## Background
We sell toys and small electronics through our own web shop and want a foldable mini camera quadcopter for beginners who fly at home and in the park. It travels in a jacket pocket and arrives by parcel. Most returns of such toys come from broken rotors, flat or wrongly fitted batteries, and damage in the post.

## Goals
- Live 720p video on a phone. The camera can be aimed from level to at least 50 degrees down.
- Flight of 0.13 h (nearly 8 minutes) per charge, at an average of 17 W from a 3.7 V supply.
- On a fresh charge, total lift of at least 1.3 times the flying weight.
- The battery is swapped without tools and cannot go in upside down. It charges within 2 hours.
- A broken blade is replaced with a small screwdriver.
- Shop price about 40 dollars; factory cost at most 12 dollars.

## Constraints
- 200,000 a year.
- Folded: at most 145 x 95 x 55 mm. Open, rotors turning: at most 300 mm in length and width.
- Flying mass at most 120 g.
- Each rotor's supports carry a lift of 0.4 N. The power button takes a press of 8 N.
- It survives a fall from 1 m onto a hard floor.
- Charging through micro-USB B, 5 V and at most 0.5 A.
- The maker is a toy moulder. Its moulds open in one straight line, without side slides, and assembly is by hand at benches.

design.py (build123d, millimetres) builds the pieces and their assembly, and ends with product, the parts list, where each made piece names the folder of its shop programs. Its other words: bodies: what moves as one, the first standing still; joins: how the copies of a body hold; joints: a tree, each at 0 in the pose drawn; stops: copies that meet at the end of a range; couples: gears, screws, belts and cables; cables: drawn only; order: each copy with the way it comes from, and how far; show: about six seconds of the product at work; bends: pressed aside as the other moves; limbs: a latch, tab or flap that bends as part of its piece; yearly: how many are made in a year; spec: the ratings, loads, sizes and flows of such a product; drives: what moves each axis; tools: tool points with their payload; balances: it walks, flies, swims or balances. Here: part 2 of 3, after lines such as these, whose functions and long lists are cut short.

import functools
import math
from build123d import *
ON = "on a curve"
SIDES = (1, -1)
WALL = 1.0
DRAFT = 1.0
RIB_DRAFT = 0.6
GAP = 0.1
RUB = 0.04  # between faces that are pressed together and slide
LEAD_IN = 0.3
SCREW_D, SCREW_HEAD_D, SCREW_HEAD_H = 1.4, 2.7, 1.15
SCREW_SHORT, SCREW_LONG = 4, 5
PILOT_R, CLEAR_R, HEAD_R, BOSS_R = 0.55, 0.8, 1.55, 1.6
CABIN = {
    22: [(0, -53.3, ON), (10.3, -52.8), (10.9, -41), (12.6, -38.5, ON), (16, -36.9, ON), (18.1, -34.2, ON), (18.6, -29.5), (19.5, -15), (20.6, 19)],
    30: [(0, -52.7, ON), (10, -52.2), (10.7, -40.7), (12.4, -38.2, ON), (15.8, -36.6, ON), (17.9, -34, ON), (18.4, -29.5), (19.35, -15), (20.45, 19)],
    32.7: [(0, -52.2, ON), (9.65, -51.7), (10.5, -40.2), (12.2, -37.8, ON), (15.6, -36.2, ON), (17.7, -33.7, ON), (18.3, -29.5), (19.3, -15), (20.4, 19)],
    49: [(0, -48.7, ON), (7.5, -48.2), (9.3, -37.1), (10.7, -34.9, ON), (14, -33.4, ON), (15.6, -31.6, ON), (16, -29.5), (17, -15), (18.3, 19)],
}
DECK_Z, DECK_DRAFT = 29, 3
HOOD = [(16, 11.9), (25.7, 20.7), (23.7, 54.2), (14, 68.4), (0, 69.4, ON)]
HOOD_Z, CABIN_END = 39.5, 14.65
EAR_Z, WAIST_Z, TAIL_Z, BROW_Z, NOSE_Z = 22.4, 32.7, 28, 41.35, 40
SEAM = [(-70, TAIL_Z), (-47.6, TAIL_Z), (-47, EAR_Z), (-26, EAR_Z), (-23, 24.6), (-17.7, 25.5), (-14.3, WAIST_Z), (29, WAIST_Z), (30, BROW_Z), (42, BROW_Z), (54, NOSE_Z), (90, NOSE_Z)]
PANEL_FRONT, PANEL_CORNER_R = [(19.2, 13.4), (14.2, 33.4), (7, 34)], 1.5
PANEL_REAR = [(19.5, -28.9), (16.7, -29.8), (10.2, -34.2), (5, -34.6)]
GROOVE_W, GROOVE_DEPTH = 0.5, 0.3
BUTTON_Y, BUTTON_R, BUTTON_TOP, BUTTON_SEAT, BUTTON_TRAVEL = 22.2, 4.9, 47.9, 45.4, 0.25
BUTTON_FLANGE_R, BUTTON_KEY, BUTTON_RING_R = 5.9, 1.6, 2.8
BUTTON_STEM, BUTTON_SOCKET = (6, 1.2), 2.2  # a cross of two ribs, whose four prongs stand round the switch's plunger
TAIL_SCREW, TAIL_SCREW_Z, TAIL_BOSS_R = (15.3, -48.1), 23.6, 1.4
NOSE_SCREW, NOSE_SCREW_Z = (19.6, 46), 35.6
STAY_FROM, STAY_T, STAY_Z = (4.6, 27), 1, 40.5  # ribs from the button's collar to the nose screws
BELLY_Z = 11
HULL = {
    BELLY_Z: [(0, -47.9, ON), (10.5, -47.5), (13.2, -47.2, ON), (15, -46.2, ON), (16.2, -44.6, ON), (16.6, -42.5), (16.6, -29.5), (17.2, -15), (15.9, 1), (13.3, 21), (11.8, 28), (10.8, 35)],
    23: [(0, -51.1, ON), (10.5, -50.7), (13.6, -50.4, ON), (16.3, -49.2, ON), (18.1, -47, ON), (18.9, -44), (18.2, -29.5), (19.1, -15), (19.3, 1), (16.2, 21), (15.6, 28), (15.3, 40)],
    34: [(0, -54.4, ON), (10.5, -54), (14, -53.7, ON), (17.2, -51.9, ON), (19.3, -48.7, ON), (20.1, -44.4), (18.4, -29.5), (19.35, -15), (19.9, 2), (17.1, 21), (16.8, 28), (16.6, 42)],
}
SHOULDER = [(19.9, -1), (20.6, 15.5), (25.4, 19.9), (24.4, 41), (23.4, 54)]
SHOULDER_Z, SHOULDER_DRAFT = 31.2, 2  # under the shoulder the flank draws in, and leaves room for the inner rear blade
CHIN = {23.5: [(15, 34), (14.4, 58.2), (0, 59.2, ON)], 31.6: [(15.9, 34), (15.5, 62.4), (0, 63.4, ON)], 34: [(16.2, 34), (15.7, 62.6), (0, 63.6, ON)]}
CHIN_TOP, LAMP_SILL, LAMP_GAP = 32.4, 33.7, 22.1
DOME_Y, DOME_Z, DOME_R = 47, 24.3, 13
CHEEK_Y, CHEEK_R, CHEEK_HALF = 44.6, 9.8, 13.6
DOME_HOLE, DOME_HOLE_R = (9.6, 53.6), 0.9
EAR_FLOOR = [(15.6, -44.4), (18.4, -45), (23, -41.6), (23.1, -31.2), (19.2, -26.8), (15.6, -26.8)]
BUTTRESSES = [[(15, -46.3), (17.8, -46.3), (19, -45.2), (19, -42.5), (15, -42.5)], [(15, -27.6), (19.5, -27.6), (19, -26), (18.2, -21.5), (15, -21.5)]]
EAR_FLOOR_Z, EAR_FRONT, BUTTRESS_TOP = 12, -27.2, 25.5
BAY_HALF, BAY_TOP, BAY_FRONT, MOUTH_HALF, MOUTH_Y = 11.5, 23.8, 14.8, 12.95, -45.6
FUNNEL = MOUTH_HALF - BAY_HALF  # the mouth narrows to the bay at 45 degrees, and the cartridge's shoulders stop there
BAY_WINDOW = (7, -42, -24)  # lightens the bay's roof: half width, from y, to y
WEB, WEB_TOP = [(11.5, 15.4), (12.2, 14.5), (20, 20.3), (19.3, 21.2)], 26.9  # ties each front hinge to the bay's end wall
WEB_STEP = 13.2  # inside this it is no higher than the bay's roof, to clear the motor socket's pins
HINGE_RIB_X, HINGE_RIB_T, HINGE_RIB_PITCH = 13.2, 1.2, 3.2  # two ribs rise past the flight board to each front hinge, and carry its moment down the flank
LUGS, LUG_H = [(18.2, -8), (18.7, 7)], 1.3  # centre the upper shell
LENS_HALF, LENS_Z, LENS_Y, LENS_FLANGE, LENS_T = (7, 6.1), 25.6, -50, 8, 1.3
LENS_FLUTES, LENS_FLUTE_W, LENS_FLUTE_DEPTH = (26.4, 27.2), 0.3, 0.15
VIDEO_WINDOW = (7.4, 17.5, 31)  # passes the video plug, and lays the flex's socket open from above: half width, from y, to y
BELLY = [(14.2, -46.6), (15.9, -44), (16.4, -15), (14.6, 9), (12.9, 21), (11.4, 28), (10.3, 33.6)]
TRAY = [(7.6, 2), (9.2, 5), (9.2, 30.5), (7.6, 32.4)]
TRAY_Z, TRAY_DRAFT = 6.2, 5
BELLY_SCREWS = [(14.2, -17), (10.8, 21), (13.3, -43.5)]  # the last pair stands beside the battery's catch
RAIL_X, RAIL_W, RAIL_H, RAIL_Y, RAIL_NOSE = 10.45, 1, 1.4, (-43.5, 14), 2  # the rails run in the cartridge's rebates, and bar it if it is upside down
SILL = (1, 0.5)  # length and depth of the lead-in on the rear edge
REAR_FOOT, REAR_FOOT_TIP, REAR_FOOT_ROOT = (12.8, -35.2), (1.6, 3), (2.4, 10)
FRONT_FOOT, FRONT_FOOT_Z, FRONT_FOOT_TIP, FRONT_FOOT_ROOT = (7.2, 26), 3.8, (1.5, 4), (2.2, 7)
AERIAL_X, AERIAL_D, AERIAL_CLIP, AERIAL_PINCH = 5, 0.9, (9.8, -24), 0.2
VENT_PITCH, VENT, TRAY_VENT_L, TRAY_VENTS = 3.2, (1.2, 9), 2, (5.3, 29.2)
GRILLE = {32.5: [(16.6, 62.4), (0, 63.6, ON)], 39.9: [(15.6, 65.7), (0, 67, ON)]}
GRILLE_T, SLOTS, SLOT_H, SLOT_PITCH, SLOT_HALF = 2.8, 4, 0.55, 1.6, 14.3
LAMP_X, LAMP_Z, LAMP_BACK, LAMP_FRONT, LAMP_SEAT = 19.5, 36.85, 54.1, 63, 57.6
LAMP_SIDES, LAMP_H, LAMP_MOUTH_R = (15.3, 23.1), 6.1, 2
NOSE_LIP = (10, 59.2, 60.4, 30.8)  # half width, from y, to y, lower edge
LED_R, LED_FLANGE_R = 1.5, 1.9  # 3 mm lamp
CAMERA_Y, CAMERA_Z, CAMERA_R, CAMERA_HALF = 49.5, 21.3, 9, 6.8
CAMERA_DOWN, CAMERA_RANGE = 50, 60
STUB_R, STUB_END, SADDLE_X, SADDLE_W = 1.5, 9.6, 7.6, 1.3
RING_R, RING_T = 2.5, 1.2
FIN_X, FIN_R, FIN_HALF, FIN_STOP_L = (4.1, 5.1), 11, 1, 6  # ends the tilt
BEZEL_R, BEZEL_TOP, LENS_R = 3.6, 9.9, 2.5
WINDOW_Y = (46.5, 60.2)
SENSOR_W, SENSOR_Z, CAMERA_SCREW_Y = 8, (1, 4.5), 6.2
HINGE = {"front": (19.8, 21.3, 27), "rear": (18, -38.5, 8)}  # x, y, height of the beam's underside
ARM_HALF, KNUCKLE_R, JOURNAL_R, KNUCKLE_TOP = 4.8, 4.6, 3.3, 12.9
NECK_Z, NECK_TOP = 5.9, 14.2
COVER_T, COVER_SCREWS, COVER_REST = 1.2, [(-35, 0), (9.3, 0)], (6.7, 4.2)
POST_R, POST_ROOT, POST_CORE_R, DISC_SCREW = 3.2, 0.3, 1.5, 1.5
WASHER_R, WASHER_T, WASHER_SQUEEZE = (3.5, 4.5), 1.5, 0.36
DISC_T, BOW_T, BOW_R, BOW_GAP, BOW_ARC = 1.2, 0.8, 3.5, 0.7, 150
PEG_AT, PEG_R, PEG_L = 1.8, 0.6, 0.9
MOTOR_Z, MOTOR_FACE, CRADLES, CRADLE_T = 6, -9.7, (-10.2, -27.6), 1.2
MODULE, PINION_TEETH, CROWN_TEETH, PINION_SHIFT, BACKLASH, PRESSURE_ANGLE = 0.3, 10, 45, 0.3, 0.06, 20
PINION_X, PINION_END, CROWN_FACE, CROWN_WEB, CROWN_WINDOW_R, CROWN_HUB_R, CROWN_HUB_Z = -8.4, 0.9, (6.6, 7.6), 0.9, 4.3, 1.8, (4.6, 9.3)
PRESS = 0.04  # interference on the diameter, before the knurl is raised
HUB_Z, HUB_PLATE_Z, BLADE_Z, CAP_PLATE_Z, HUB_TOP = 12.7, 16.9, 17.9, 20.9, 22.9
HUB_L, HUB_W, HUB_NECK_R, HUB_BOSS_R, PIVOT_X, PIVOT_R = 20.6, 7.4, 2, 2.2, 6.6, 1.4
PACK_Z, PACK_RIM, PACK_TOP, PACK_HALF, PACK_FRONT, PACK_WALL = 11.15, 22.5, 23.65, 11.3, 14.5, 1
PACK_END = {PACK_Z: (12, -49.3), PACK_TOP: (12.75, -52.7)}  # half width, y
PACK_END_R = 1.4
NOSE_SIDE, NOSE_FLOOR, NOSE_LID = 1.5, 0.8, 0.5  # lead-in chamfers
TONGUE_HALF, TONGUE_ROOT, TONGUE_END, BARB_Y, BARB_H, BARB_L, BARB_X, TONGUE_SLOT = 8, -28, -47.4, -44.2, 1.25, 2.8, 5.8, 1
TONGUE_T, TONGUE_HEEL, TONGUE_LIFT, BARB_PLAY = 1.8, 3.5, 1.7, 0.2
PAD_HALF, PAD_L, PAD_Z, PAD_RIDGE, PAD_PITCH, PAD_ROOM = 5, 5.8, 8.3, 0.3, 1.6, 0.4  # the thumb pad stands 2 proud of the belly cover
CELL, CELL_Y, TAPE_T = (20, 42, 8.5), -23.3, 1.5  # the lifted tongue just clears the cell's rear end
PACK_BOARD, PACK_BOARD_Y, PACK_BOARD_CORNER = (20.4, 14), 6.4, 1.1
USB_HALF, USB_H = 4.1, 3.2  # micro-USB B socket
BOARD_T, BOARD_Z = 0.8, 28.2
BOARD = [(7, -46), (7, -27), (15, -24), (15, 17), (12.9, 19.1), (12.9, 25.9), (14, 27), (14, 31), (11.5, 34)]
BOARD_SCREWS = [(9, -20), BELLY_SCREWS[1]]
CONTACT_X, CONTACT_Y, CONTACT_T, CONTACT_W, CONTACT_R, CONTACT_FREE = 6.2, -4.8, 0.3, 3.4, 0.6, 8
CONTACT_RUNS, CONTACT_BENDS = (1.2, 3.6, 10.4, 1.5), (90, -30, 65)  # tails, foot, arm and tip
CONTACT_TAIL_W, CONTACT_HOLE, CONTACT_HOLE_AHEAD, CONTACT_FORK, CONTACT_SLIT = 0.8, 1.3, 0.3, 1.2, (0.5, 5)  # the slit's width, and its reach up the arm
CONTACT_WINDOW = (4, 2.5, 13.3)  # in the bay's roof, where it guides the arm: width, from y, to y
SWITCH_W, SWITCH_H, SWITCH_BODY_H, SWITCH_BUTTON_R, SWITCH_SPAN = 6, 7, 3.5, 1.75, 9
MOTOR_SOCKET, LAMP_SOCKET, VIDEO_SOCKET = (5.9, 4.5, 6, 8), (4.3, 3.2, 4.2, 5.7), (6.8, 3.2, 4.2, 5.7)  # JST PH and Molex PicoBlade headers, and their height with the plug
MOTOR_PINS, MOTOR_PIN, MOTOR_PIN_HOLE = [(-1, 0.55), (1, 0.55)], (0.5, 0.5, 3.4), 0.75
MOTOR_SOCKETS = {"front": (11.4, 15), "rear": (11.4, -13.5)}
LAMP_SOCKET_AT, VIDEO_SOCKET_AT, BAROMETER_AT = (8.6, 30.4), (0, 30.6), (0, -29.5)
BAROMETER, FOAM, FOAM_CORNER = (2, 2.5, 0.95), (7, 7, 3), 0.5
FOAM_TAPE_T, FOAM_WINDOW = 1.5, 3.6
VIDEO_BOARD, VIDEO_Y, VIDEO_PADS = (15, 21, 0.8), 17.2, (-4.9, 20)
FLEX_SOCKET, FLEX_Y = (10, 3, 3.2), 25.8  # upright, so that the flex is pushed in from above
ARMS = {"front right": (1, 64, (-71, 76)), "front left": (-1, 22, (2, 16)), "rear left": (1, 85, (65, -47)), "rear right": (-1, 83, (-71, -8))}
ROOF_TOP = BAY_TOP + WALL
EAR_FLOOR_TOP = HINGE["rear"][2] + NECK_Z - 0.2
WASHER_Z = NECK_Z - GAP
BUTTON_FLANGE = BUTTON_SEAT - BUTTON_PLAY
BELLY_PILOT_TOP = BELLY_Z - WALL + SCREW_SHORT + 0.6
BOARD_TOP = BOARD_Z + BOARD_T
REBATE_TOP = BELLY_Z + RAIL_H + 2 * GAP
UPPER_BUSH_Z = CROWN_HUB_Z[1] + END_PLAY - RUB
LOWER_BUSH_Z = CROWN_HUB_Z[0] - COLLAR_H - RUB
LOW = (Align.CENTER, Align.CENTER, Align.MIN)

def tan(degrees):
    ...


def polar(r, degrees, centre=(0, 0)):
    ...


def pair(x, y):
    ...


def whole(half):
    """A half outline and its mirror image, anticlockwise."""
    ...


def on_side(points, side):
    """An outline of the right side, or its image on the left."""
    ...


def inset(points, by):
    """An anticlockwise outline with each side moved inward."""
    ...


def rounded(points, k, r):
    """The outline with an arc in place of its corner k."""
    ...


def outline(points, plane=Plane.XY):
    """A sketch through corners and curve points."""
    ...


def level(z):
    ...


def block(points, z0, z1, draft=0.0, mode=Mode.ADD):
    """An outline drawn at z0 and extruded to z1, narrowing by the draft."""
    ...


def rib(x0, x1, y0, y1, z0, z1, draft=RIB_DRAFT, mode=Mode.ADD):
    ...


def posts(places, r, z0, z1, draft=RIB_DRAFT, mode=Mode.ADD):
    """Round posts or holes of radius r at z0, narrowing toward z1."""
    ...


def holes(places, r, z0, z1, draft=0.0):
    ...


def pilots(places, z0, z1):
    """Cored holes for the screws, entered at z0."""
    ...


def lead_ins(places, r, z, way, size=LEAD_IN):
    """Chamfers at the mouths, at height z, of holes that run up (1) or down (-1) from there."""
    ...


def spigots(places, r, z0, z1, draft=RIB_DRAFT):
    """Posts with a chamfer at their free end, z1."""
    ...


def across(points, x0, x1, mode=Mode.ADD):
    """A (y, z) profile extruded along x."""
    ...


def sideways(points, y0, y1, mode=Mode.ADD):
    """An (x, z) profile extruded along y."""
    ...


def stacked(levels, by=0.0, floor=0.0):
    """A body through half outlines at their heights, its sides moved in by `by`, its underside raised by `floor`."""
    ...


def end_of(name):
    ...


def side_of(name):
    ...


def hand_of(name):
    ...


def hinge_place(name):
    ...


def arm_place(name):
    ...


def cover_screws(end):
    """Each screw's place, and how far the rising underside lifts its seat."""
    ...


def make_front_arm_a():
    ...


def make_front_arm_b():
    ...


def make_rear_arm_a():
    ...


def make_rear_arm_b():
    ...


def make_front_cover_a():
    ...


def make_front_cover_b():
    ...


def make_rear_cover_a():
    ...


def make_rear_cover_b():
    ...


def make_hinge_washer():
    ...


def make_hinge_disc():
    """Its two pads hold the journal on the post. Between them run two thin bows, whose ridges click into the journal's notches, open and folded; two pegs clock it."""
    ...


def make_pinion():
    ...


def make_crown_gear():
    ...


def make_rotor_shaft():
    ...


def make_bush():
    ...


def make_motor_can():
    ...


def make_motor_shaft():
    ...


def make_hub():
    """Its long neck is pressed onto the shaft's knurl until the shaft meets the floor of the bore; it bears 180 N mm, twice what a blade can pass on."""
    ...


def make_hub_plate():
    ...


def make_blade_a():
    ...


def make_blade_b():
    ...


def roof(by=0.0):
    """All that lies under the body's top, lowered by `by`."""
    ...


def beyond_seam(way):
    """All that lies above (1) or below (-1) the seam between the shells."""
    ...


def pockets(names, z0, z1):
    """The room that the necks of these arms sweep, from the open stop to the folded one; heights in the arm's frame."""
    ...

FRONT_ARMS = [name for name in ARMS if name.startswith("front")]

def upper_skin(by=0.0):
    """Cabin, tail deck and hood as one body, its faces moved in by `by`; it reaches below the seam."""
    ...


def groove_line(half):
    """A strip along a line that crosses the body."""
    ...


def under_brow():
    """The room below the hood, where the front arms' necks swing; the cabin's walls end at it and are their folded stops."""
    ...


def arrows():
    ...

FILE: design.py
def make_upper_shell():
    top, hold = max(CABIN), CAMERA_Z + STUB_R + GAP / 2
    with BuildPart() as grooves:
        extrude(outline(groove_line(rounded(PANEL_FRONT, 1, PANEL_CORNER_R)), level(BROW_Z + 2)), top - BROW_Z, dir=(0, 0, 1))
        extrude(outline(groove_line(PANEL_REAR), level(DECK_Z + 0.3)), top - DECK_Z, dir=(0, 0, 1))
        add(upper_skin(GROOVE_DEPTH), mode=Mode.SUBTRACT)
    with BuildPart() as hanging:
        posts(pair(*NOSE_SCREW), BOSS_R + 0.1, top, NOSE_SCREW_Z + WALL)
        posts([(0, BUTTON_Y)], BUTTON_FLANGE_R + 0.3, top, BUTTON_SEAT)
        for s in SIDES:
            rib(s * (SADDLE_X - 0.1), s * (SADDLE_X + SADDLE_W + 0.1), CAMERA_Y - STUB_R - 0.1, CAMERA_Y + STUB_R + 0.1, top, hold)
            rib(s * (SADDLE_X + 0.5), s * (SADDLE_X + 4), CAMERA_Y - 0.7, CAMERA_Y + 0.7, top, CHIN_TOP)
            a, b = (Vector(s * x, y) for x, y in (STAY_FROM, NOSE_SCREW))
            side = (b - a).normalized().rotate(Axis.Z, 90) * (STAY_T / 2)
            block([tuple(p)[:2] for p in (a - side, b - side, b + side, a + side)], STAY_Z, top, -RIB_DRAFT)
        stop = Vector(WALL - FIN_R, FIN_HALF).rotate(Axis.Z, -CAMERA_RANGE) + Vector(CAMERA_Y, CAMERA_Z)
        rib(FIN_X[0] - GAP, FIN_X[1] + GAP, stop.X, stop.X + FIN_STOP_L, stop.Y, top, -RIB_DRAFT)
        key, low = BUTTON_KEY / 2, BUTTON_FLANGE - WALL
        flank = [(key + 0.03, top), (key - 0.03, low), (key - 0.45, low - 1.2)]  # its tapered end turns the button into place
        sideways(flank + [(-x, z) for x, z in reversed(flank)], BUTTON_Y + BUTTON_R + 0.5, BUTTON_Y + BUTTON_FLANGE_R + 0.8)
        add(roof(WALL / 2), mode=Mode.INTERSECT)
    with BuildPart() as shell:
        add(upper_skin())
        add(upper_skin(WALL), mode=Mode.SUBTRACT)
        add(beyond_seam(-1), mode=Mode.SUBTRACT)
        add(under_brow(), mode=Mode.SUBTRACT)
        rib(-17.5, 17.5, HOOD[0][1] - 1, CABIN_END + 1, WAIST_Z, BROW_Z, 0, Mode.SUBTRACT)
        add(grooves.part, mode=Mode.SUBTRACT)
        add(hanging.part)
        posts(pair(*TAIL_SCREW), TAIL_BOSS_R, DECK_Z - WALL / 2, TAIL_SCREW_Z + WALL)
        pilots(pair(*TAIL_SCREW), TAIL_SCREW_Z, TAIL_SCREW_Z + SCREW_SHORT + 0.5)
        pilots(pair(*NOSE_SCREW), NOSE_SCREW_Z, NOSE_SCREW_Z + SCREW_LONG + 0.6)
        holes([(0, BUTTON_Y)], BUTTON_R + 0.2, BUTTON_SEAT, top)
        lead_ins([(0, BUTTON_Y)], BUTTON_R + 0.2, BUTTON_SEAT, 1, LEAD_IN - GAP / 2)
        for arrow in arrows():
            block(arrow, BUTTON_SEAT, top, 0, Mode.SUBTRACT)
    return shell.part


@functools.cache
def lower_skin(by=0.0):
    """Hull, shoulders, chin and camera dome as one body, its faces moved in by `by`; it reaches above the seam."""
    with BuildPart() as dome:
        with Locations((0, DOME_Y, DOME_Z)):
            Sphere(DOME_R - by, rotation=(0, 0, -90))
        with BuildPart(mode=Mode.ADD):
            with Locations((0, CHEEK_Y, DOME_Z)):
                Cylinder(CHEEK_R - by, 2 * CHEEK_HALF + 2, rotation=(0, 90, 0))
            rib(by - CHEEK_HALF, CHEEK_HALF - by, 30, 60, DOME_Z + 2, BELLY_Z, 3, Mode.INTERSECT)
        split(bisect_by=level(DOME_Z - 0.3 + 0.9 * by), keep=Keep.BOTTOM)
    with BuildPart() as skin:
        add(stacked(HULL, 1.03 * by, by))
        add(stacked(CHIN, 1.1 * by, 1.1 * by))
        block(inset(whole(SHOULDER), by), BROW_Z + 1 + by, SHOULDER_Z + by * (WAIST_Z - SHOULDER_Z) / WALL, SHOULDER_DRAFT)
        add(dome.part)
    return skin.part


def bay(grow=0.0, low=BELLY_Z - 2):
    """The battery's tunnel, open below and behind, and the wells of the shell screws."""
    lean = (BAY_TOP + grow - low) * tan(RIB_DRAFT)
    half = [(MOUTH_HALF, -60), (MOUTH_HALF, MOUTH_Y), (BAY_HALF, MOUTH_Y + FUNNEL), (BAY_HALF, BAY_FRONT)]
    with BuildPart() as room:
        if grow:
            block(inset(whole(half), -grow - lean), low, BAY_TOP + grow, RIB_DRAFT)
        else:
            block(inset(whole(half), -lean), low, BAY_TOP, RIB_DRAFT)
        posts(pair(*TAIL_SCREW), HEAD_R + grow + lean, low, TAIL_SCREW_Z + grow)
        posts(pair(*NOSE_SCREW), HEAD_R + grow + GAP, SHOULDER_Z - GAP + 2 * GAP * bool(grow), NOSE_SCREW_Z + grow)
    return room.part


def lower_openings():
    """What is cut into the lower shell from above: the arms' pockets, the nose, the camera's window and the tail light's notch."""
    with BuildPart() as cuts:
        add(pockets(ARMS, NECK_Z - 0.2, NECK_TOP + 8))
        for s in SIDES:
            rib(s * (BAY_HALF + 2), s * 26, HINGE["rear"][1], EAR_FRONT, EAR_FLOOR_TOP, EAR_Z + 1, -RIB_DRAFT)
        rib(-LAMP_GAP, LAMP_GAP, SHOULDER[-1][1] - 2.5, SEAM[-1][0], LAMP_SILL, BROW_Z + 3, -DRAFT)
        rib(-GRILLE[min(GRILLE)][0][0] - 0.3, GRILLE[min(GRILLE)][0][0] + 0.3, SHOULDER[-1][1] - 2.5, SEAM[-1][0], CHIN_TOP, BROW_Z + 3, -DRAFT)
        rib(-CAMERA_HALF - 0.2, CAMERA_HALF + 0.2, *WINDOW_Y, BELLY_Z - 1, DOME_Z + 5, -RIB_DRAFT)
        sideways(lens_face(GAP / 2, 1), -56, LENS_Y)
        posts(pair(*TAIL_SCREW), TAIL_BOSS_R + GAP, DECK_Z, TAIL_SCREW_Z + WALL)
    return cuts.part


def lens_face(grow=0.0, over=0.0):
    top, bottom = LENS_HALF
    top += over * (top - bottom) / (TAIL_Z - LENS_Z)
    return [(-bottom - grow, LENS_Z - grow), (bottom + grow, LENS_Z - grow), (top + grow, TAIL_Z - GAP / 2 + over), (-top - grow, TAIL_Z - GAP / 2 + over)]


def disc_place(name):
    """The detent disc on its post: its pads lie along the open arm and take the moment of the lift."""
    return hinge_place(name) * Pos(0, 0, KNUCKLE_TOP + RUB)


def disc_pegs(name):
    return [tuple((disc_place(name) * Pos(0, s * PEG_AT)).position)[:2] for s in SIDES]


def disc_screws(name):
    return [disc_place(name) * Pos(s * DISC_SCREW, 0, DISC_T) for s in SIDES]


def hinge_cores(grow=0.0):
    with BuildPart() as cores:
        for name in ARMS:
            x, y, z = hinge_place(name).position
            posts([(x, y)], POST_CORE_R + grow, (SHOULDER_Z if name in FRONT_ARMS else BELLY_Z) - GAP, z + KNUCKLE_TOP - SCREW_SHORT - 0.8 + grow, DRAFT)
    return cores.part

def make_lower_shell():
    floor = BELLY_Z + WALL / 2
    with BuildPart() as inner:
        add(bay(WALL))
        for s in SIDES:
            rib(s * BAY_HALF, s * 20, MOUTH_Y - 1, EAR_FRONT + WALL, floor, EAR_FLOOR_TOP)
            x, y, z = HINGE["front"]
            posts([(s * x, y)], KNUCKLE_R - GAP, floor, z + NECK_Z - 0.4)
            with BuildPart():
                block(on_side(WEB, s), WEB_TOP, floor, -RIB_DRAFT)
                rib(0, s * WEB_STEP, 0, BOARD_SCREWS[1][1], ROOF_TOP - GAP, WEB_TOP + GAP, -3, Mode.SUBTRACT)
            x, y = BELLY_SCREWS[0]
            rib(s * BAY_HALF, s * 20, y - BOSS_R, y + BOSS_R, floor, BELLY_Z + SCREW_SHORT + 1.2)
            for x, y in LUGS:
                rib(s * (x - 1.5), s * 21, y - 0.8, y + 0.8, floor, WAIST_Z)
            with BuildPart():
                x, y = BOARD_SCREWS[1]
                for start, at in ((x, y), (HINGE_RIB_X, y + HINGE_RIB_PITCH)):
                    rib(s * start, s * 20, at - HINGE_RIB_T / 2, at + HINGE_RIB_T / 2, WAIST_Z, floor, -RIB_DRAFT)
                rib(0, s * HINGE_RIB_X, y - BOSS_R, y + BOSS_R, WEB_TOP, WAIST_Z + GAP, -RIB_DRAFT, Mode.SUBTRACT)
            rib(s * SADDLE_X, s * (SADDLE_X + SADDLE_W), CAMERA_Y - 3.6, CAMERA_Y + 3.6, BELLY_Z, CAMERA_Z + 4)
            rib(s * 7.5, s * 8.7, NOSE_LIP[2] + GAP / 2, 66, DOME_Z, CHIN_TOP - GAP)
        posts(pair(*BOARD_SCREWS[1]), BOSS_R + 0.25, floor, BOARD_Z)
        rib(FIN_X[0] - 0.2, FIN_X[1] + 0.2, CAMERA_Y - FIN_R - 3, CAMERA_Y - CAMERA_R + 0.3, floor, CAMERA_Z - FIN_HALF - 0.02)
        add(lower_skin(WALL / 2), mode=Mode.INTERSECT)
    with BuildPart() as shell:
        add(lower_skin())
        for s in SIDES:
            block(on_side(EAR_FLOOR, s), EAR_FLOOR_TOP, EAR_FLOOR_Z, 3)
            for buttress, top in zip(BUTTRESSES, (EAR_Z, BUTTRESS_TOP)):
                block(on_side(buttress, s), top, EAR_FLOOR_Z - 0.3, RIB_DRAFT)
        add(lower_skin(WALL), mode=Mode.SUBTRACT)
        add(beyond_seam(1), mode=Mode.SUBTRACT)
        add(inner.part)
        add(lower_openings(), mode=Mode.SUBTRACT)
        for name in ARMS:
            x, y, z = hinge_place(name).position
            posts([(x, y)], WASHER_R[1] - GAP, z + NECK_Z - 0.6, z + WASHER_Z, 0)
            posts([(x, y)], POST_R + POST_ROOT, z + WASHER_Z, z + WASHER_Z + POST_ROOT + GAP, 45)
            spigots([(x, y)], POST_R, z + WASHER_Z, z + KNUCKLE_TOP + RUB)
        posts(pair(*BOARD_SCREWS[0]), BOSS_R + 0.1, ROOF_TOP - GAP, BOARD_Z)
        posts(pair(*BELLY_SCREWS[2]), BOSS_R - GAP, EAR_FLOOR_TOP - GAP, BELLY_PILOT_TOP + WALL, 0)
        rib(-LENS_FLANGE + 2, LENS_FLANGE - 2, LENS_Y + LENS_T + GAP, LENS_Y + LENS_T + WALL + 2 * GAP, ROOF_TOP - GAP, LENS_Z + 0.4)
        for x, y in LUGS:
            for s in SIDES:
                rib(s * (x - 1.2), s * x, y - 0.55, y + 0.55, WAIST_Z - GAP, WAIST_Z + LUG_H, 3)
        add(bay(), mode=Mode.SUBTRACT)
        add(hinge_cores(), mode=Mode.SUBTRACT)
        r = STUB_R + GAP / 2
        across([(CAMERA_Y - r, CAMERA_Z), (CAMERA_Y, CAMERA_Z - r, ON), (CAMERA_Y + r, CAMERA_Z), (CAMERA_Y + r + 0.2, CAMERA_Z + 5), (CAMERA_Y - r - 0.2, CAMERA_Z + 5)], -STUB_END - GAP, STUB_END + GAP, Mode.SUBTRACT)
        holes(pair(*DOME_HOLE), DOME_HOLE_R, BELLY_Z, DOME_Z + WALL)
        holes(pair(*TAIL_SCREW), CLEAR_R, TAIL_SCREW_Z, TAIL_SCREW_Z + WALL)
        holes(pair(*NOSE_SCREW), CLEAR_R, NOSE_SCREW_Z, NOSE_SCREW_Z + WALL)
        pilots([p for at in BOARD_SCREWS for p in pair(*at)], BOARD_Z, BOARD_TOP - SCREW_SHORT - 0.5)
        pilots([p for at in BELLY_SCREWS for p in pair(*at)], BELLY_Z, BELLY_PILOT_TOP)
        for name in ARMS:
            top = disc_place(name).position.Z
            pilots([tuple(at.position)[:2] for at in disc_screws(name)], top, top + DISC_T - SCREW_SHORT - 0.6)
            holes(disc_pegs(name), PEG_R + GAP / 2, top, top - PEG_L - 2 * GAP)
        for s in SIDES:
            rib(s * CONTACT_X - CONTACT_WINDOW[0] / 2, s * CONTACT_X + CONTACT_WINDOW[0] / 2, *CONTACT_WINDOW[1:], BAY_TOP - GAP, ROOF_TOP + GAP, 0, Mode.SUBTRACT)
        rib(-BAY_WINDOW[0], BAY_WINDOW[0], *BAY_WINDOW[1:], BAY_TOP - GAP, ROOF_TOP + GAP, 0, Mode.SUBTRACT)
        rib(-VIDEO_WINDOW[0], VIDEO_WINDOW[0], *VIDEO_WINDOW[1:], BELLY_Z, BELLY_Z + WALL, 0, Mode.SUBTRACT)
    return shell.part


def tray(by=0.0):
    with BuildPart() as body:
        block(inset(whole(TRAY), by), BELLY_Z, TRAY_Z + by, TRAY_DRAFT)
    return body.part


def aerial_notch():
    with BuildPart() as notch:
        rib(AERIAL_X - 0.8, AERIAL_X + 0.8, TRAY[0][1] - 1, TRAY[0][1] + 2, BELLY_Z, BELLY_Z - WALL - 1.6, 3)
    return notch.part


def sill():
    """The lead-in at the bay's mouth."""
    (length, depth), edge = SILL, BELLY[0][1]
    with BuildPart() as wedge:
        across([(edge - length, BELLY_Z - 2 * depth), (edge + length, BELLY_Z), (edge - length, BELLY_Z)], -MOUTH_HALF, MOUTH_HALF)
    return wedge.part


def make_belly_cover():
    """The bay's floor. Its rear edge is cut out round the thumb pad, and leaves an ear on each side for the barbs."""
    under = BELLY_Z - WALL
    with BuildPart() as cover:
        block(whole(BELLY), BELLY_Z, under, 5)
        add(tray())
        add(tray(WALL), mode=Mode.SUBTRACT)
        for (x, y), root, tip, z0, z1 in ((REAR_FOOT, REAR_FOOT_ROOT, REAR_FOOT_TIP, under, 0), (FRONT_FOOT, FRONT_FOOT_ROOT, FRONT_FOOT_TIP, TRAY_Z, FRONT_FOOT_Z)):
            for s in SIDES:
                for size, z in ((root, z0), (tip, z1)):
                    with BuildSketch(level(z)):
                        with Locations((s * x, y)):
                            RectangleRounded(*size, 0.4 * size[0])
                loft()
        x, y = AERIAL_CLIP
        for s in SIDES:
            rib(x + s * (AERIAL_D - AERIAL_PINCH) / 2, x + s * (AERIAL_D / 2 + 1.15), y - 1.5, y + 1.5, under, under - 1.5)
        holes([p for at in BELLY_SCREWS for p in pair(*at)], CLEAR_R, under, BELLY_Z)
        neck, wide, catch = PAD_HALF + PAD_ROOM, TONGUE_HALF + PAD_ROOM, BARB_Y - BARB_PLAY
        block(whole([(neck, TONGUE_END), (neck, catch), (wide, catch), (wide, TONGUE_END + PAD_L + 2 * PAD_ROOM)]), under, BELLY_Z, 0, Mode.SUBTRACT)
        add(sill(), mode=Mode.SUBTRACT)
        (rear, front), outer = RAIL_Y, RAIL_X + RAIL_W
        for s in SIDES:
            block(on_side([(RAIL_X + LEAD_IN, rear), (outer, rear), (outer, front), (RAIL_X, front), (RAIL_X, rear + RAIL_NOSE)], s), BELLY_Z, BELLY_Z + RAIL_H)
        with BuildSketch(level(under)):
            with Locations((0, CELL_Y)):
                with GridLocations(VENT_PITCH, VENT[1] + 3, 5, 2):
                    Rectangle(*VENT)
        extrude(amount=WALL, mode=Mode.SUBTRACT)
        with BuildSketch(level(TRAY_Z)):
            with Locations(*[(0, y) for y in TRAY_VENTS]):
                with GridLocations(VENT_PITCH, 0, 4, 1):
                    Rectangle(VENT[0], TRAY_VENT_L)
        extrude(amount=WALL, mode=Mode.SUBTRACT)
        add(aerial_notch(), mode=Mode.SUBTRACT)
    return cover.part


def grille_plate(front, back):
    """The slanted, bowed plate of the grille between two depths behind its face."""
    with BuildPart() as plate:
        loft([outline([(-x, y - back), (0, mid - back, ON), (x, y - back), (x, y - front), (0, mid - front, ON), (-x, y - front)], level(z)) for z, ((x, y), (_, mid, _)) in GRILLE.items()], ruled=True)
    return plate.part


def make_nose_insert():
    low, high = min(GRILLE), max(GRILLE)
    inner, outer = LAMP_SIDES
    ends = ((LAMP_BACK, inner, outer, LAMP_H / 2), (LAMP_FRONT, inner - 0.15, outer - 0.6, LAMP_H / 2 - 0.15))
    with BuildPart() as nose:
        add(grille_plate(0, GRILLE_T))
        for k in range(SLOTS):
            z = (low + high) / 2 + (k - (SLOTS - 1) / 2) * SLOT_PITCH
            rib(-SLOT_HALF, SLOT_HALF, LAMP_BACK, 70, z - SLOT_H / 2, z + SLOT_H / 2, 0, Mode.SUBTRACT)
        (half, y0, y1, z), sill = NOSE_LIP, (low + high - (SLOTS - 1) * SLOT_PITCH - SLOT_H) / 2
        across([(y0, z), (y1, z), (y1, low), (y1 + 2, low), (y1 + 2, sill), (y0, sill)], -half, half)
        for s in SIDES:
            loft([outline([(s * a, LAMP_Z - up), (s * b, LAMP_Z - up), (s * b, LAMP_Z + up - 0.5), (s * (b - 0.5), LAMP_Z + up), (s * a, LAMP_Z + up)], Plane.XZ.offset(-y)) for y, a, b, up in ends], ruled=True)
            bore = [(0, LAMP_BACK), (LED_FLANGE_R + 0.15, LAMP_BACK), (LED_FLANGE_R + 0.05, LAMP_SEAT), (LED_R + 0.04, LAMP_SEAT), (LED_R + 0.04, LAMP_SEAT + 2), (LAMP_MOUTH_R - 0.2, LAMP_SEAT + 2.6), (LAMP_MOUTH_R, LAMP_FRONT), (LAMP_MOUTH_R, LAMP_FRONT + 0.1), (0, LAMP_FRONT + 0.1)]
            revolve(outline(bore, Plane((s * LAMP_X, 0, LAMP_Z))), Axis((s * LAMP_X, 0, LAMP_Z), (0, 1, 0)), mode=Mode.SUBTRACT)
    return nose.part


def make_tail_lens():
    with BuildPart() as lens:
        sideways(lens_face(), -56, LENS_Y)
        add(stacked(HULL), mode=Mode.INTERSECT)
        with BuildPart(mode=Mode.SUBTRACT):
            for z in LENS_FLUTES:
                rib(-LENS_FLANGE, LENS_FLANGE, -56, LENS_Y, z - LENS_FLUTE_W / 2, z + LENS_FLUTE_W / 2, 0)
            add(stacked(HULL, LENS_FLUTE_DEPTH), mode=Mode.SUBTRACT)
        rib(-LENS_FLANGE, LENS_FLANGE, LENS_Y, LENS_Y + LENS_T, ROOF_TOP, TAIL_Z - GAP / 2, 0)
    return lens.part


def make_power_button():
    flange = BUTTON_FLANGE
    with BuildPart() as button:
        posts([(0, 0)], BUTTON_R, flange, BUTTON_TOP, DRAFT)
        chamfer(button.edges().group_by(Axis.Z)[-1], 0.25)
        posts([(0, 0)], BUTTON_FLANGE_R, flange, flange - WALL, 0)
        holes([(0, 0)], BUTTON_R - WALL, flange - WALL, BUTTON_TOP - 1.2, DRAFT)
        plunger = BOARD_TOP + SWITCH_H
        for w, l in (BUTTON_STEM, BUTTON_STEM[::-1]):
            rib(-w / 2, w / 2, -l / 2, l / 2, BUTTON_TOP - 1.2, plunger - BUTTON_SOCKET)
        holes([(0, 0)], SWITCH_BUTTON_R + GAP, plunger - BUTTON_SOCKET, plunger)
        lead_ins([(0, 0)], SWITCH_BUTTON_R + GAP, plunger - BUTTON_SOCKET, 1)
        rib(-BUTTON_KEY / 2 - 0.15, BUTTON_KEY / 2 + 0.15, BUTTON_R + 0.2, BUTTON_FLANGE_R + 1, flange - WALL, flange, 0, Mode.SUBTRACT)
        with BuildSketch(level(BUTTON_TOP)):
            Circle(BUTTON_RING_R + 0.25)
            Circle(BUTTON_RING_R - 0.25, mode=Mode.SUBTRACT)
            with Locations((0, -BUTTON_RING_R + 0.6)):
                Rectangle(2, 3, mode=Mode.SUBTRACT)
                Rectangle(0.5, 3)
        extrude(amount=-0.2, mode=Mode.SUBTRACT)
    return button.part


# ---- Camera: in its own frame it looks along z and tilts about x ----

def camera_half(way, by=0.0):
    with BuildPart() as half:
        Sphere(CAMERA_R - by)
        rib(by - CAMERA_HALF, CAMERA_HALF - by, -12, 12, 0, way * 12, 2, Mode.INTERSECT)
    return half.part


def camera_screws():
    return [(0, s * CAMERA_SCREW_Y) for s in SIDES]


def make_camera_front():
    with BuildPart() as room:
        add(camera_half(1, WALL))
        for s in SIDES:
            rib(-BOSS_R, BOSS_R, s * (SENSOR_W / 2 + GAP), s * 12, CAMERA_R, 0, RIB_DRAFT, Mode.SUBTRACT)
            rib(s * (SENSOR_W / 2 + GAP), s * 12, -0.65, 0.65, CAMERA_R, 0, RIB_DRAFT, Mode.SUBTRACT)
        posts([(0, 0)], BEZEL_R, CAMERA_R, SENSOR_Z[1], DRAFT, Mode.SUBTRACT)
    with BuildPart() as front:
        add(camera_half(1))
        add(room.part, mode=Mode.SUBTRACT)
        posts([(0, 0)], BEZEL_R, CAMERA_R - 1.2, BEZEL_TOP, 2)
        holes([(0, 0)], LENS_R + 0.08, SENSOR_Z[1], BEZEL_TOP, RIB_DRAFT)
        with Locations(*[(s * (CAMERA_HALF + STUB_END) / 2, 0, 0) for s in SIDES]):
            Cylinder(STUB_R, STUB_END - CAMERA_HALF, rotation=(0, 90, 0))
        for s in SIDES:
            rib(s * (CAMERA_HALF - 0.5), s * (CAMERA_HALF + 0.02), -STUB_R - 0.3, STUB_R + 0.3, 0, STUB_R + 0.6, DRAFT)
        holes(camera_screws(), PILOT_R, 0, SCREW_SHORT - WALL + 0.6)
    return front.part


def make_camera_back():
    with BuildPart() as room:
        add(camera_half(-1, WALL))
        for s in SIDES:
            rib(-HEAD_R - WALL, HEAD_R + WALL, s * (CAMERA_SCREW_Y - HEAD_R - WALL), s * 12, -CAMERA_R, 0, RIB_DRAFT, Mode.SUBTRACT)
    with BuildPart() as back:
        add(camera_half(-1))
        add(room.part, mode=Mode.SUBTRACT)
        for s in SIDES:
            rib(-1, 1, s * 2.8, s * SENSOR_W / 2, 1.3 - CAMERA_R, SENSOR_Z[0])
        holes(camera_screws(), HEAD_R + 0.05, -CAMERA_R, -WALL, RIB_DRAFT)
        holes(camera_screws(), CLEAR_R, -WALL, 0)
        rib(*FIN_X, -FIN_HALF, FIN_HALF, 2 - CAMERA_R, -FIN_R)
        rib(-3, 3, -0.6, 0.6, -CAMERA_R - 1, -CAMERA_R + 3, 0, Mode.SUBTRACT)
    return back.part


def make_ring():
    with BuildPart() as ring:
        Cylinder(RING_R, RING_T)
        Hole(STUB_R)
    return ring.part


def make_camera_module():
    with BuildPart() as module:
        rib(-SENSOR_W / 2, SENSOR_W / 2, -SENSOR_W / 2, SENSOR_W / 2, *SENSOR_Z, 0)
        posts([(0, 0)], LENS_R, SENSOR_Z[1], BEZEL_TOP - 0.4, 0)
        holes([(0, 0)], 1.6, BEZEL_TOP - 0.4, BEZEL_TOP - 0.9, 55)
    return module.part


def make_video_board():
    w, l, t = VIDEO_BOARD
    with BuildPart() as board:
        Box(w, l, t, align=LOW)
        rib(-4, 4, -7, 1, t, t + 0.9, 0)  # encoder and radio
        with Locations((0, FLEX_Y - VIDEO_Y, t)):
            Box(*FLEX_SOCKET, align=LOW)
    return board.part


# ---- Battery cartridge ----

def pack_skin(by=0.0, top=PACK_RIM):
    """The case's outside, moved in by `by`: a body with a chamfered nose and a rebate along each lower edge, and a wider, slanted end."""
    (w0, y0), (w1, y1) = PACK_END.values()
    sections = []
    for z in (PACK_Z + by, top):
        t, lean = (z - PACK_Z) / (PACK_TOP - PACK_Z), (PACK_TOP - z) * tan(RIB_DRAFT)
        w, y = w0 + t * (w1 - w0), y0 + t * (y1 - y0)
        side, nose, shoulder = PACK_HALF - lean, PACK_FRONT - lean, MOUTH_Y + MOUTH_HALF - lean
        half = [(0, y - 0.4, ON), (w - 0.6, y), (w, y + 0.7), (w, shoulder - w), (side, shoulder - side), (side, nose - NOSE_SIDE), (side - NOSE_SIDE, nose)]
        if by:
            half = [(side, y), *half[-2:]]
        sections.append(outline(inset(whole(half), by), level(z)))
    with BuildPart() as skin:
        loft(sections, ruled=True)
        split(bisect_by=Plane((0, PACK_FRONT - NOSE_FLOOR, PACK_Z), z_dir=(0, -1, 1)).offset(by), keep=Keep.TOP)
        for s in SIDES:
            rib(s * (RAIL_X - 2 * GAP - by), s * MOUTH_HALF, RAIL_Y[0] - 3 * GAP - by, PACK_FRONT + 1, BELLY_Z, REBATE_TOP + by, 0, Mode.SUBTRACT)
    return skin.part


def pad_hollow(by=WALL):
    with BuildPart() as hollow:
        rib(by - PAD_HALF, PAD_HALF - by, TONGUE_END + by, TONGUE_END + PAD_L - by, PACK_Z + TONGUE_T, PAD_Z + by, DRAFT)
    return hollow.part


def lid_chamfer():
    with BuildPart() as wedge:
        across([(PACK_FRONT - NOSE_LID, PACK_TOP), (PACK_FRONT + NOSE_LID, PACK_TOP - 2 * NOSE_LID), (PACK_FRONT + NOSE_LID, PACK_TOP)], -PACK_HALF, PACK_HALF)
    return wedge.part


def pack_notches():
    with BuildPart() as notches:
        rib(-USB_HALF, USB_HALF, PACK_FRONT - 2, PACK_FRONT + 1, PACK_RIM + 1, PACK_RIM - BOARD_T - USB_H, DRAFT)
    return notches.part


def make_battery_case():
    """A tray with vents under the charger. A thumb on the pad lifts the tapered tongue: its two barbs come free of the belly cover at 4 to 6 N, and clear it by 0.3."""
    floor, ledge = PACK_Z + PACK_WALL, PACK_RIM - BOARD_T
    near, far = (PACK_BOARD_Y + s * PACK_BOARD[1] / 2 for s in (-1, 1))
    with BuildPart() as case:
        add(pack_skin())
        add(pack_skin(PACK_WALL), mode=Mode.SUBTRACT)
        for s in SIDES:
            for y in (near + 1, far - 1.5):
                rib(s * (PACK_HALF - 2.4), s * (PACK_HALF - 0.5), y - 0.6, y + 0.6, floor - GAP, ledge)
            rib(s * (PACK_HALF - 3.5), s * (PACK_HALF - 0.5), near - 1.3, near - 0.05, floor - GAP, PACK_RIM)
        add(pack_skin(), mode=Mode.INTERSECT)
        for s in SIDES:
            side, r = PACK_END[PACK_Z][0] + GAP, PACK_END_R
            corner = [(side - r, PACK_Z), (*polar(r, -45, (side - r, PACK_Z + r)), ON), (side, PACK_Z + r), (side + r, PACK_Z + r), (side + r, PACK_Z)]
            sideways([(s * x, *rest) for x, *rest in corner], PACK_END[PACK_TOP][1], RAIL_Y[0], Mode.SUBTRACT)
        add(pack_notches(), mode=Mode.SUBTRACT)
        rib(-TONGUE_HALF - TONGUE_SLOT, TONGUE_HALF + TONGUE_SLOT, TONGUE_END - TONGUE_SLOT, TONGUE_ROOT, PACK_Z, floor, 0, Mode.SUBTRACT)
        heel = TONGUE_ROOT + TONGUE_HEEL
        across([(TONGUE_END, PACK_Z), (heel, PACK_Z), (heel, floor), (TONGUE_ROOT, PACK_Z + TONGUE_T), (TONGUE_END + PAD_L, floor), (TONGUE_END, floor)], -TONGUE_HALF, TONGUE_HALF)
        with BuildSketch(level(PACK_Z)):
            with Locations((0, PACK_BOARD_Y)):
                with GridLocations(VENT_PITCH, 0, 5, 1):
                    Rectangle(*VENT)
        extrude(amount=PACK_WALL, mode=Mode.SUBTRACT)
        rib(-PAD_HALF, PAD_HALF, TONGUE_END, TONGUE_END + PAD_L, PACK_Z, PAD_Z, 3)
        add(pad_hollow(), mode=Mode.SUBTRACT)
        for k in (-1, 0, 1):
            y = TONGUE_END + PAD_L / 2 + k * PAD_PITCH
            rib(WALL / 2 - PAD_HALF, PAD_HALF - WALL / 2, y - WALL / 2, y + WALL / 2, PAD_Z, PAD_Z - PAD_RIDGE, 30)
        for x in (BARB_X, -TONGUE_HALF):
            across([(BARB_Y, PACK_Z), (BARB_Y, PACK_Z - BARB_H), (BARB_Y + 0.4, PACK_Z - BARB_H), (BARB_Y + BARB_L, PACK_Z)], x, x + TONGUE_HALF - BARB_X)
    return case.part


def make_battery_lid():
    with BuildPart() as lid:
        add(pack_skin(top=PACK_TOP))
        split(bisect_by=level(PACK_RIM), keep=Keep.TOP)
        add(lid_chamfer(), mode=Mode.SUBTRACT)
        inside, slot = PACK_HALF - PACK_WALL - GAP, CONTACT_W / 2 + 0.5
        for s in SIDES:
            rib(s * (inside - WALL), s * inside, MOUTH_Y - 3, PACK_BOARD_Y - PACK_BOARD[1] / 2 - 2, PACK_RIM, PACK_RIM - 0.6, 0)
            rib(s * (CONTACT_X - slot), s * (CONTACT_X + slot), PACK_BOARD_Y - 1.5, PACK_FRONT + 1, PACK_RIM, PACK_TOP, 0, Mode.SUBTRACT)
        rib(-TONGUE_HALF + 1, TONGUE_HALF - 1, TONGUE_END + 0.5, TONGUE_END + 1.7, PACK_RIM, PACK_Z + PACK_WALL + TONGUE_LIFT)  # stops the tongue short of the cell
    return lid.part


def make_cell():
    with BuildPart() as cell:
        Box(*CELL, align=LOW)
        fillet(cell.edges().filter_by(Axis.Y), 2)
    return cell.part


def make_cell_tape():
    with BuildPart() as tape:
        Box(CELL[0] - 6, CELL[1] / 2, TAPE_T, align=LOW)
    return tape.part


def pack_board_outline():
    x, y = (size / 2 for size in PACK_BOARD)
    return whole([(x, -y), (x, y - PACK_BOARD_CORNER), (x - PACK_BOARD_CORNER, y)])


def make_battery_board():
    """Parts and leads are all soldered to one face; the other lies flat against the lid."""
    with BuildPart() as board:
        extrude(outline(pack_board_outline()), BOARD_T, dir=(0, 0, 1))
    return board.part


# ---- Electrics ----

def contact_holes():
    return [(CONTACT_X + s * (CONTACT_W - CONTACT_TAIL_W) / 2, CONTACT_Y + CONTACT_HOLE_AHEAD) for s in SIDES]


def make_flight_board():
    with BuildPart() as board:
        extrude(outline(whole(BOARD)), BOARD_T, dir=(0, 0, 1))
        holes([p for at in BOARD_SCREWS for p in pair(*at)], CLEAR_R, 0, BOARD_T)
        holes([p for at in contact_holes() for p in pair(*at)], CONTACT_HOLE / 2, 0, BOARD_T)
        holes([tuple((motor_socket_place(name) * Pos(*pin)).position)[:2] for name in ARMS for pin in MOTOR_PINS], MOTOR_PIN_HOLE / 2, 0, BOARD_T)
    return board.part


def contact_line():
    """The strip's middle in (y, z), from the tips of its tails at the origin: each straight's ends, and the middle of each bend."""
    here, heading, points = (0, 0), -90, [(0, 0)]
    headings, r = [heading], CONTACT_R + CONTACT_T / 2
    for length, bend in zip(CONTACT_RUNS, (*CONTACT_BENDS, 0)):
        here = polar(length, heading, here)
        points.append(here)
        headings.append(heading)
        if bend:
            inward = heading + math.copysign(90, bend)
            centre = polar(r, inward, here)
            points += [(*polar(-r, inward + bend / 2, centre), ON), polar(-r, inward + bend, centre)]
            headings += [heading + bend / 2, heading + bend]
            here, heading = points[-1], heading + bend
    return points, headings


def make_contact():
    """Two soldered tails keep it straight. Its foot lies flat under the board, which sets the height of the nose and takes the spring's moment."""
    points, headings = contact_line()
    faces = [[(*polar(way * CONTACT_T / 2, h + 90, p), *p[2:]) for p, h in zip(points, headings)] for way in SIDES]
    fork, (slit, reach) = CONTACT_W / 2 - CONTACT_TAIL_W, CONTACT_SLIT
    arm_way = polar(1, headings[7])
    with BuildPart() as finger:
        across(faces[1] + faces[0][::-1], -CONTACT_W / 2, CONTACT_W / 2)
        rib(-fork, fork, -1, CONTACT_FORK, -CONTACT_RUNS[0] - 2, 1, 0, Mode.SUBTRACT)
        with BuildSketch(Plane((0, *polar(-reach, headings[7], points[7])), x_dir=(1, 0, 0), z_dir=(0, *arm_way))):
            Rectangle(slit, 2 * reach)
        extrude(amount=2 * reach, mode=Mode.SUBTRACT)
    return finger.part


def make_barometer():
    with BuildPart() as sensor:
        Box(*BAROMETER, align=LOW)
    return sensor.part


def make_foam_tape():
    """A frame of double-sided foam tape round the barometer; it carries the pad 0.5 above the port."""
    with BuildPart() as frame:
        with BuildSketch():
            RectangleRounded(*FOAM[:2], FOAM_CORNER)
            RectangleRounded(FOAM_WINDOW, FOAM_WINDOW, FOAM_CORNER, mode=Mode.SUBTRACT)
        extrude(amount=FOAM_TAPE_T)
    return frame.part


def make_foam_pad():
    """Bare open-cell foam over the frame's window: it lets the air through, and keeps light and the rotors' wash off the port."""
    with BuildPart() as pad:
        with BuildSketch():
            RectangleRounded(*FOAM[:2], FOAM_CORNER)
        extrude(amount=FOAM[2])
    return pad.part


def make_switch_body():
    with BuildPart() as body:
        Box(SWITCH_W, SWITCH_W, SWITCH_BODY_H, align=LOW)
        with Locations(*[(0, s * 2.25) for s in SIDES]):
            Box(SWITCH_SPAN, 0.7, 0.3, align=LOW)
        holes([(0, 0)], SWITCH_BUTTON_R + GAP, SWITCH_BODY_H - 0.8 - BUTTON_TRAVEL, SWITCH_BODY_H)
    return body.part


def make_switch_plunger():
    with BuildPart() as plunger:
        posts([(0, 0)], SWITCH_BUTTON_R, SWITCH_BODY_H - 0.8, SWITCH_H, 0)
        chamfer(plunger.edges().group_by(Axis.Z)[-1], 0.15)
    return plunger.part


def socket(size, tails=()):
    """A shrouded header with a keyway in its long side."""
    w, d, h, _ = size
    with BuildPart() as header:
        Box(w, d, h, align=LOW)
        rib(0.5 - w / 2, w / 2 - 0.5, 0.5 - d / 2, d / 2 - 0.5, 1.2, h, 0, Mode.SUBTRACT)
        rib(-0.6, 0.6, -d / 2, 0, 1.2, h, 0, Mode.SUBTRACT)
        for x, y in tails:
            with Locations((x, y, -MOTOR_PIN[2])):
                Box(*MOTOR_PIN, align=LOW)
    return header.part


def plug(size):
    w, d, h, top = size
    with BuildPart() as housing:
        rib(0.5 - (w + PRESS) / 2, (w + PRESS) / 2 - 0.5, 0.5 - d / 2, d / 2 - 0.5, 1.2, h, 0)
        rib(-0.5, 0.5, -d / 2, 0, 1.8, h, 0)
        rib(-w / 2, w / 2, -d / 2, d / 2 - 0.5, h, top, 0)
    return housing.part


def make_lamp():
    with BuildPart() as lamp:
        posts([(0, 0)], LED_FLANGE_R, 0, 1, 0)
        posts([(0, 0)], LED_R, 1, 3.7, 0)
        with Locations((0, 0, 3.7)):
            Sphere(LED_R - 0.01)
        with Locations(*[(s * 1.27, 0, -4) for s in SIDES]):
            Box(0.5, 0.5, 4, align=LOW)
    return lamp.part


def screw(length):
    """A cross-head screw for plastics; it bears on z = 0."""
    r = SCREW_D / 2
    with BuildPart() as body:
        revolve(outline([(0, -length), (0.15, -length), (r, 1.1 - length), (r, 0), (SCREW_HEAD_D / 2, 0), (SCREW_HEAD_D / 2, 0.6), (0.95, SCREW_HEAD_H), (0, SCREW_HEAD_H)], Plane.XZ), Axis.Z)
        with BuildSketch(level(SCREW_HEAD_H)):
            Rectangle(1.5, 0.35)
            Rectangle(0.35, 1.5)
        extrude(amount=-0.6, mode=Mode.SUBTRACT)
    return body.part


# ---- Where everything stands ----

UPSIDE_DOWN = Rot(0, 180, 0)
CAMERA = Location((0, CAMERA_Y, CAMERA_Z), (-90 - CAMERA_DOWN, 0, 0))

def on_arm(name, x, y, z):
    """A point of the anticlockwise arm's frame, in the aircraft."""
    return (arm_place(name) * Pos(x, hand_of(name) * y, z)).position


def rotor_place(name):
    return Location(arm_place(name).position, (0, 0, ARMS[name][1]))


def motor_place(name, x=MOTOR_FACE):
    return arm_place(name) * Location((x, 0, MOTOR_Z), (0, 90, 0))


def gear_place(name):
    """The crown gear with a tooth over the pinion, whose gap is uppermost."""
    return arm_place(name) * Rot(0, 0, 180)


def blade_place(name, k):
    return rotor_place(name) * Rot(0, 0, 180 * k) * Pos(PIVOT_X, 0) * Rot(0, 0, ARMS[name][2][k])


def motor_socket_place(name):
    x, y = MOTOR_SOCKETS[end_of(name)]
    return Location((side_of(name) * x, y, BOARD_TOP), (0, 0, -90 if y > 0 else 90))


def hands(hand):
    return [name for name in ARMS if hand_of(name) == hand]


LAMP_SOCKETS = [Pos(x, y, BOARD_TOP) for x, y in pair(*LAMP_SOCKET_AT)]
VIDEO_PLACE = Pos(*VIDEO_SOCKET_AT, BOARD_TOP)
SWITCH_PLACE = Pos(0, BUTTON_Y, BOARD_TOP)

if __name__ == "__main__":
    blade_a, blade_b = make_blade_a(), make_blade_b()
    washer, disc, pinion, crown, shaft, bush = make_hinge_washer(), make_hinge_disc(), make_pinion(), make_crown_gear(), make_rotor_shaft(), make_bush()
    can, spindle, hub, plate = make_motor_can(), make_motor_shaft(), make_hub(), make_hub_plate()
    contact, lamp, short, long = make_contact(), make_lamp(), screw(SCREW_SHORT), screw(SCREW_LONG)
    motor_socket, motor_plug, lamp_socket, lamp_plug = socket(MOTOR_SOCKET, MOTOR_PINS), plug(MOTOR_SOCKET), socket(LAMP_SOCKET), plug(LAMP_SOCKET)
    assembly = Compound(children=[
        make_lower_shell(),  # Lower shell-1
        make_upper_shell(),  # Upper shell-1
        make_belly_cover(),  # Belly cover-1
        make_nose_insert(),  # Nose insert-1
        make_tail_lens(),  # Tail lens-1
        Pos(0, BUTTON_Y) * make_power_button(),  # Power button-1
        arm_place("front right") * make_front_arm_a(),  # Front arm A-1
        arm_place("front left") * make_front_arm_b(),  # Front arm B-1
        arm_place("rear left") * make_rear_arm_a(),  # Rear arm A-1
        arm_place("rear right") * make_rear_arm_b(),  # Rear arm B-1
        arm_place("front right") * make_front_cover_a(),  # Front cover A-1
        arm_place("front left") * make_front_cover_b(),  # Front cover B-1
        arm_place("rear left") * make_rear_cover_a(),  # Rear cover A-1
        arm_place("rear right") * make_rear_cover_b(),  # Rear cover B-1
        *[hinge_place(name) * Pos(0, 0, WASHER_Z) * washer for name in ARMS],  # Hinge washer
        *[disc_place(name) * disc for name in ARMS],  # Hinge disc
        *[motor_place(name) * can for name in ARMS],  # Motor can
        *[motor_place(name) * spindle for name in ARMS],  # Motor shaft
        *[motor_place(name, PINION_X) * Rot(0, 0, 180 / PINION_TEETH) * pinion for name in ARMS],  # Pinion
        *[gear_place(name) * crown for name in ARMS],  # Crown gear
        *[gear_place(name) * shaft for name in ARMS],  # Rotor shaft
        *[arm_place(name) * Pos(0, 0, UPPER_BUSH_Z) * bush for name in ARMS],  # Bush
        *[arm_place(name) * Pos(0, 0, LOWER_BUSH_Z) * UPSIDE_DOWN * bush for name in ARMS],  # Bush
        *[rotor_place(name) * hub for name in ARMS],  # Hub
        *[rotor_place(name) * plate for name in ARMS],  # Hub plate
        *[blade_place(name, k) * blade_a for name in hands(1) for k in (0, 1)],  # Blade A
        *[blade_place(name, k) * blade_b for name in hands(-1) for k in (0, 1)],  # Blade B
        CAMERA * make_camera_front(),  # Camera front-1
        CAMERA * make_camera_back(),  # Camera back-1
        *[Location((s * (SADDLE_X + CAMERA_HALF) / 2, CAMERA_Y, CAMERA_Z), (0, 90, 0)) * make_ring() for s in SIDES],  # Tilt ring
        CAMERA * make_camera_module(),  # Camera module-1
        Pos(0, VIDEO_Y, TRAY_Z + WALL) * make_video_board(),  # Video board-1
        make_battery_case(),  # Battery case-1
        make_battery_lid(),  # Battery lid-1
        Pos(0, CELL_Y + CELL[1] / 4 - 1, PACK_Z + PACK_WALL) * make_cell_tape(),  # Cell tape-1
        Pos(0, CELL_Y, PACK_Z + PACK_WALL + TAPE_T) * make_cell(),  # Cell-1
        Pos(0, PACK_BOARD_Y, PACK_RIM) * UPSIDE_DOWN * make_battery_board(),  # Battery board-1
        Pos(0, 0, BOARD_Z) * make_flight_board(),  # Flight board-1
        *[Pos(x, y, BOARD_Z + CONTACT_RUNS[0] + CONTACT_R) * contact for x, y in pair(CONTACT_X, CONTACT_Y)],  # Contact finger
        Pos(*BAROMETER_AT, BOARD_TOP) * make_barometer(),  # Barometer-1
        Pos(*BAROMETER_AT, BOARD_TOP) * make_foam_tape(),  # Barometer tape-1
        Pos(*BAROMETER_AT, BOARD_TOP + FOAM_TAPE_T) * make_foam_pad(),  # Barometer foam-1
        SWITCH_PLACE * make_switch_body(),  # Switch body-1
        SWITCH_PLACE * make_switch_plunger(),  # Switch plunger-1
        *[motor_socket_place(name) * motor_socket for name in ARMS],  # Motor socket
        *[motor_socket_place(name) * motor_plug for name in ARMS],  # Motor plug
        *[place * lamp_socket for place in LAMP_SOCKETS],  # Lamp socket
        *[place * lamp_plug for place in LAMP_SOCKETS],  # Lamp plug
        VIDEO_PLACE * socket(VIDEO_SOCKET),  # Video socket-1
        VIDEO_PLACE * plug(VIDEO_SOCKET),  # Video plug-1
        *[Location((s * LAMP_X, LAMP_SEAT - 1, LAMP_Z), (-90, 0, 0)) * lamp for s in SIDES],  # Nose lamp
        *[rotor_place(name) * Pos(0, 0, HUB_TOP - SCREW_HEAD_H) * short for name in ARMS],  # Hub screw
        *[arm_place(name) * Pos(*at, COVER_T + lift) * UPSIDE_DOWN * short for name in ARMS for at, lift in cover_screws(end_of(name))],  # Arm screw
        *[place * short for name in ARMS for place in disc_screws(name)],  # Disc screw
        *[Pos(x, y, BOARD_TOP) * short for at in BOARD_SCREWS for x, y in pair(*at)],  # Board screw
        *[Pos(x, y, BELLY_Z - WALL) * UPSIDE_DOWN * short for at in BELLY_SCREWS for x, y in pair(*at)],  # Belly screw
        *[CAMERA * Pos(x, y, -WALL) * UPSIDE_DOWN * short for x, y in camera_screws()],  # Camera screw
        *[Pos(x, y, TAIL_SCREW_Z) * UPSIDE_DOWN * short for x, y in pair(*TAIL_SCREW)],  # Tail screw
        *[Pos(x, y, NOSE_SCREW_Z) * UPSIDE_DOWN * long for x, y in pair(*NOSE_SCREW)],  # Nose screw
    ])

BLUE, BLACK = "#465a70 plastic", "#1d1d1f plastic"
MOTOR = "coreless motor 7 x 20, shaft 1, 3.7 V, 48000 rpm, 0.7 ohm"
SWITCH = "tactile switch 6 x 6 x 7, surface mount, 1.6 N"


def made(name, material, finish, **more):
    return {name: {"folder": name.lower().replace(" ", "_"), "material": material, "finish": finish, **more}}


def bought(name, what, material, finish, grams, **more):
    return {name: {"bought": what, "material": material, "finish": finish, "grams": grams, **more}}


PIECES = {}
for piece in ("Lower shell", "Upper shell", "Belly cover", "Front arm A", "Front arm B", "Rear arm A", "Rear arm B", "Front cover A", "Front cover B", "Rear cover A", "Rear cover B", "Battery case", "Battery lid", "Camera front", "Camera back"):
    PIECES |= made(piece, "ABS", BLUE)
for piece in ("Nose insert", "Power button", "Hub plate"):
    PIECES |= made(piece, "ABS", BLACK)
for piece in ("Hub screw", "Arm screw", "Disc screw", "Board screw", "Belly screw", "Camera screw", "Tail screw"):
    PIECES[piece] = {"bought": f"TAPPING {SCREW_D}x{SCREW_SHORT}"}
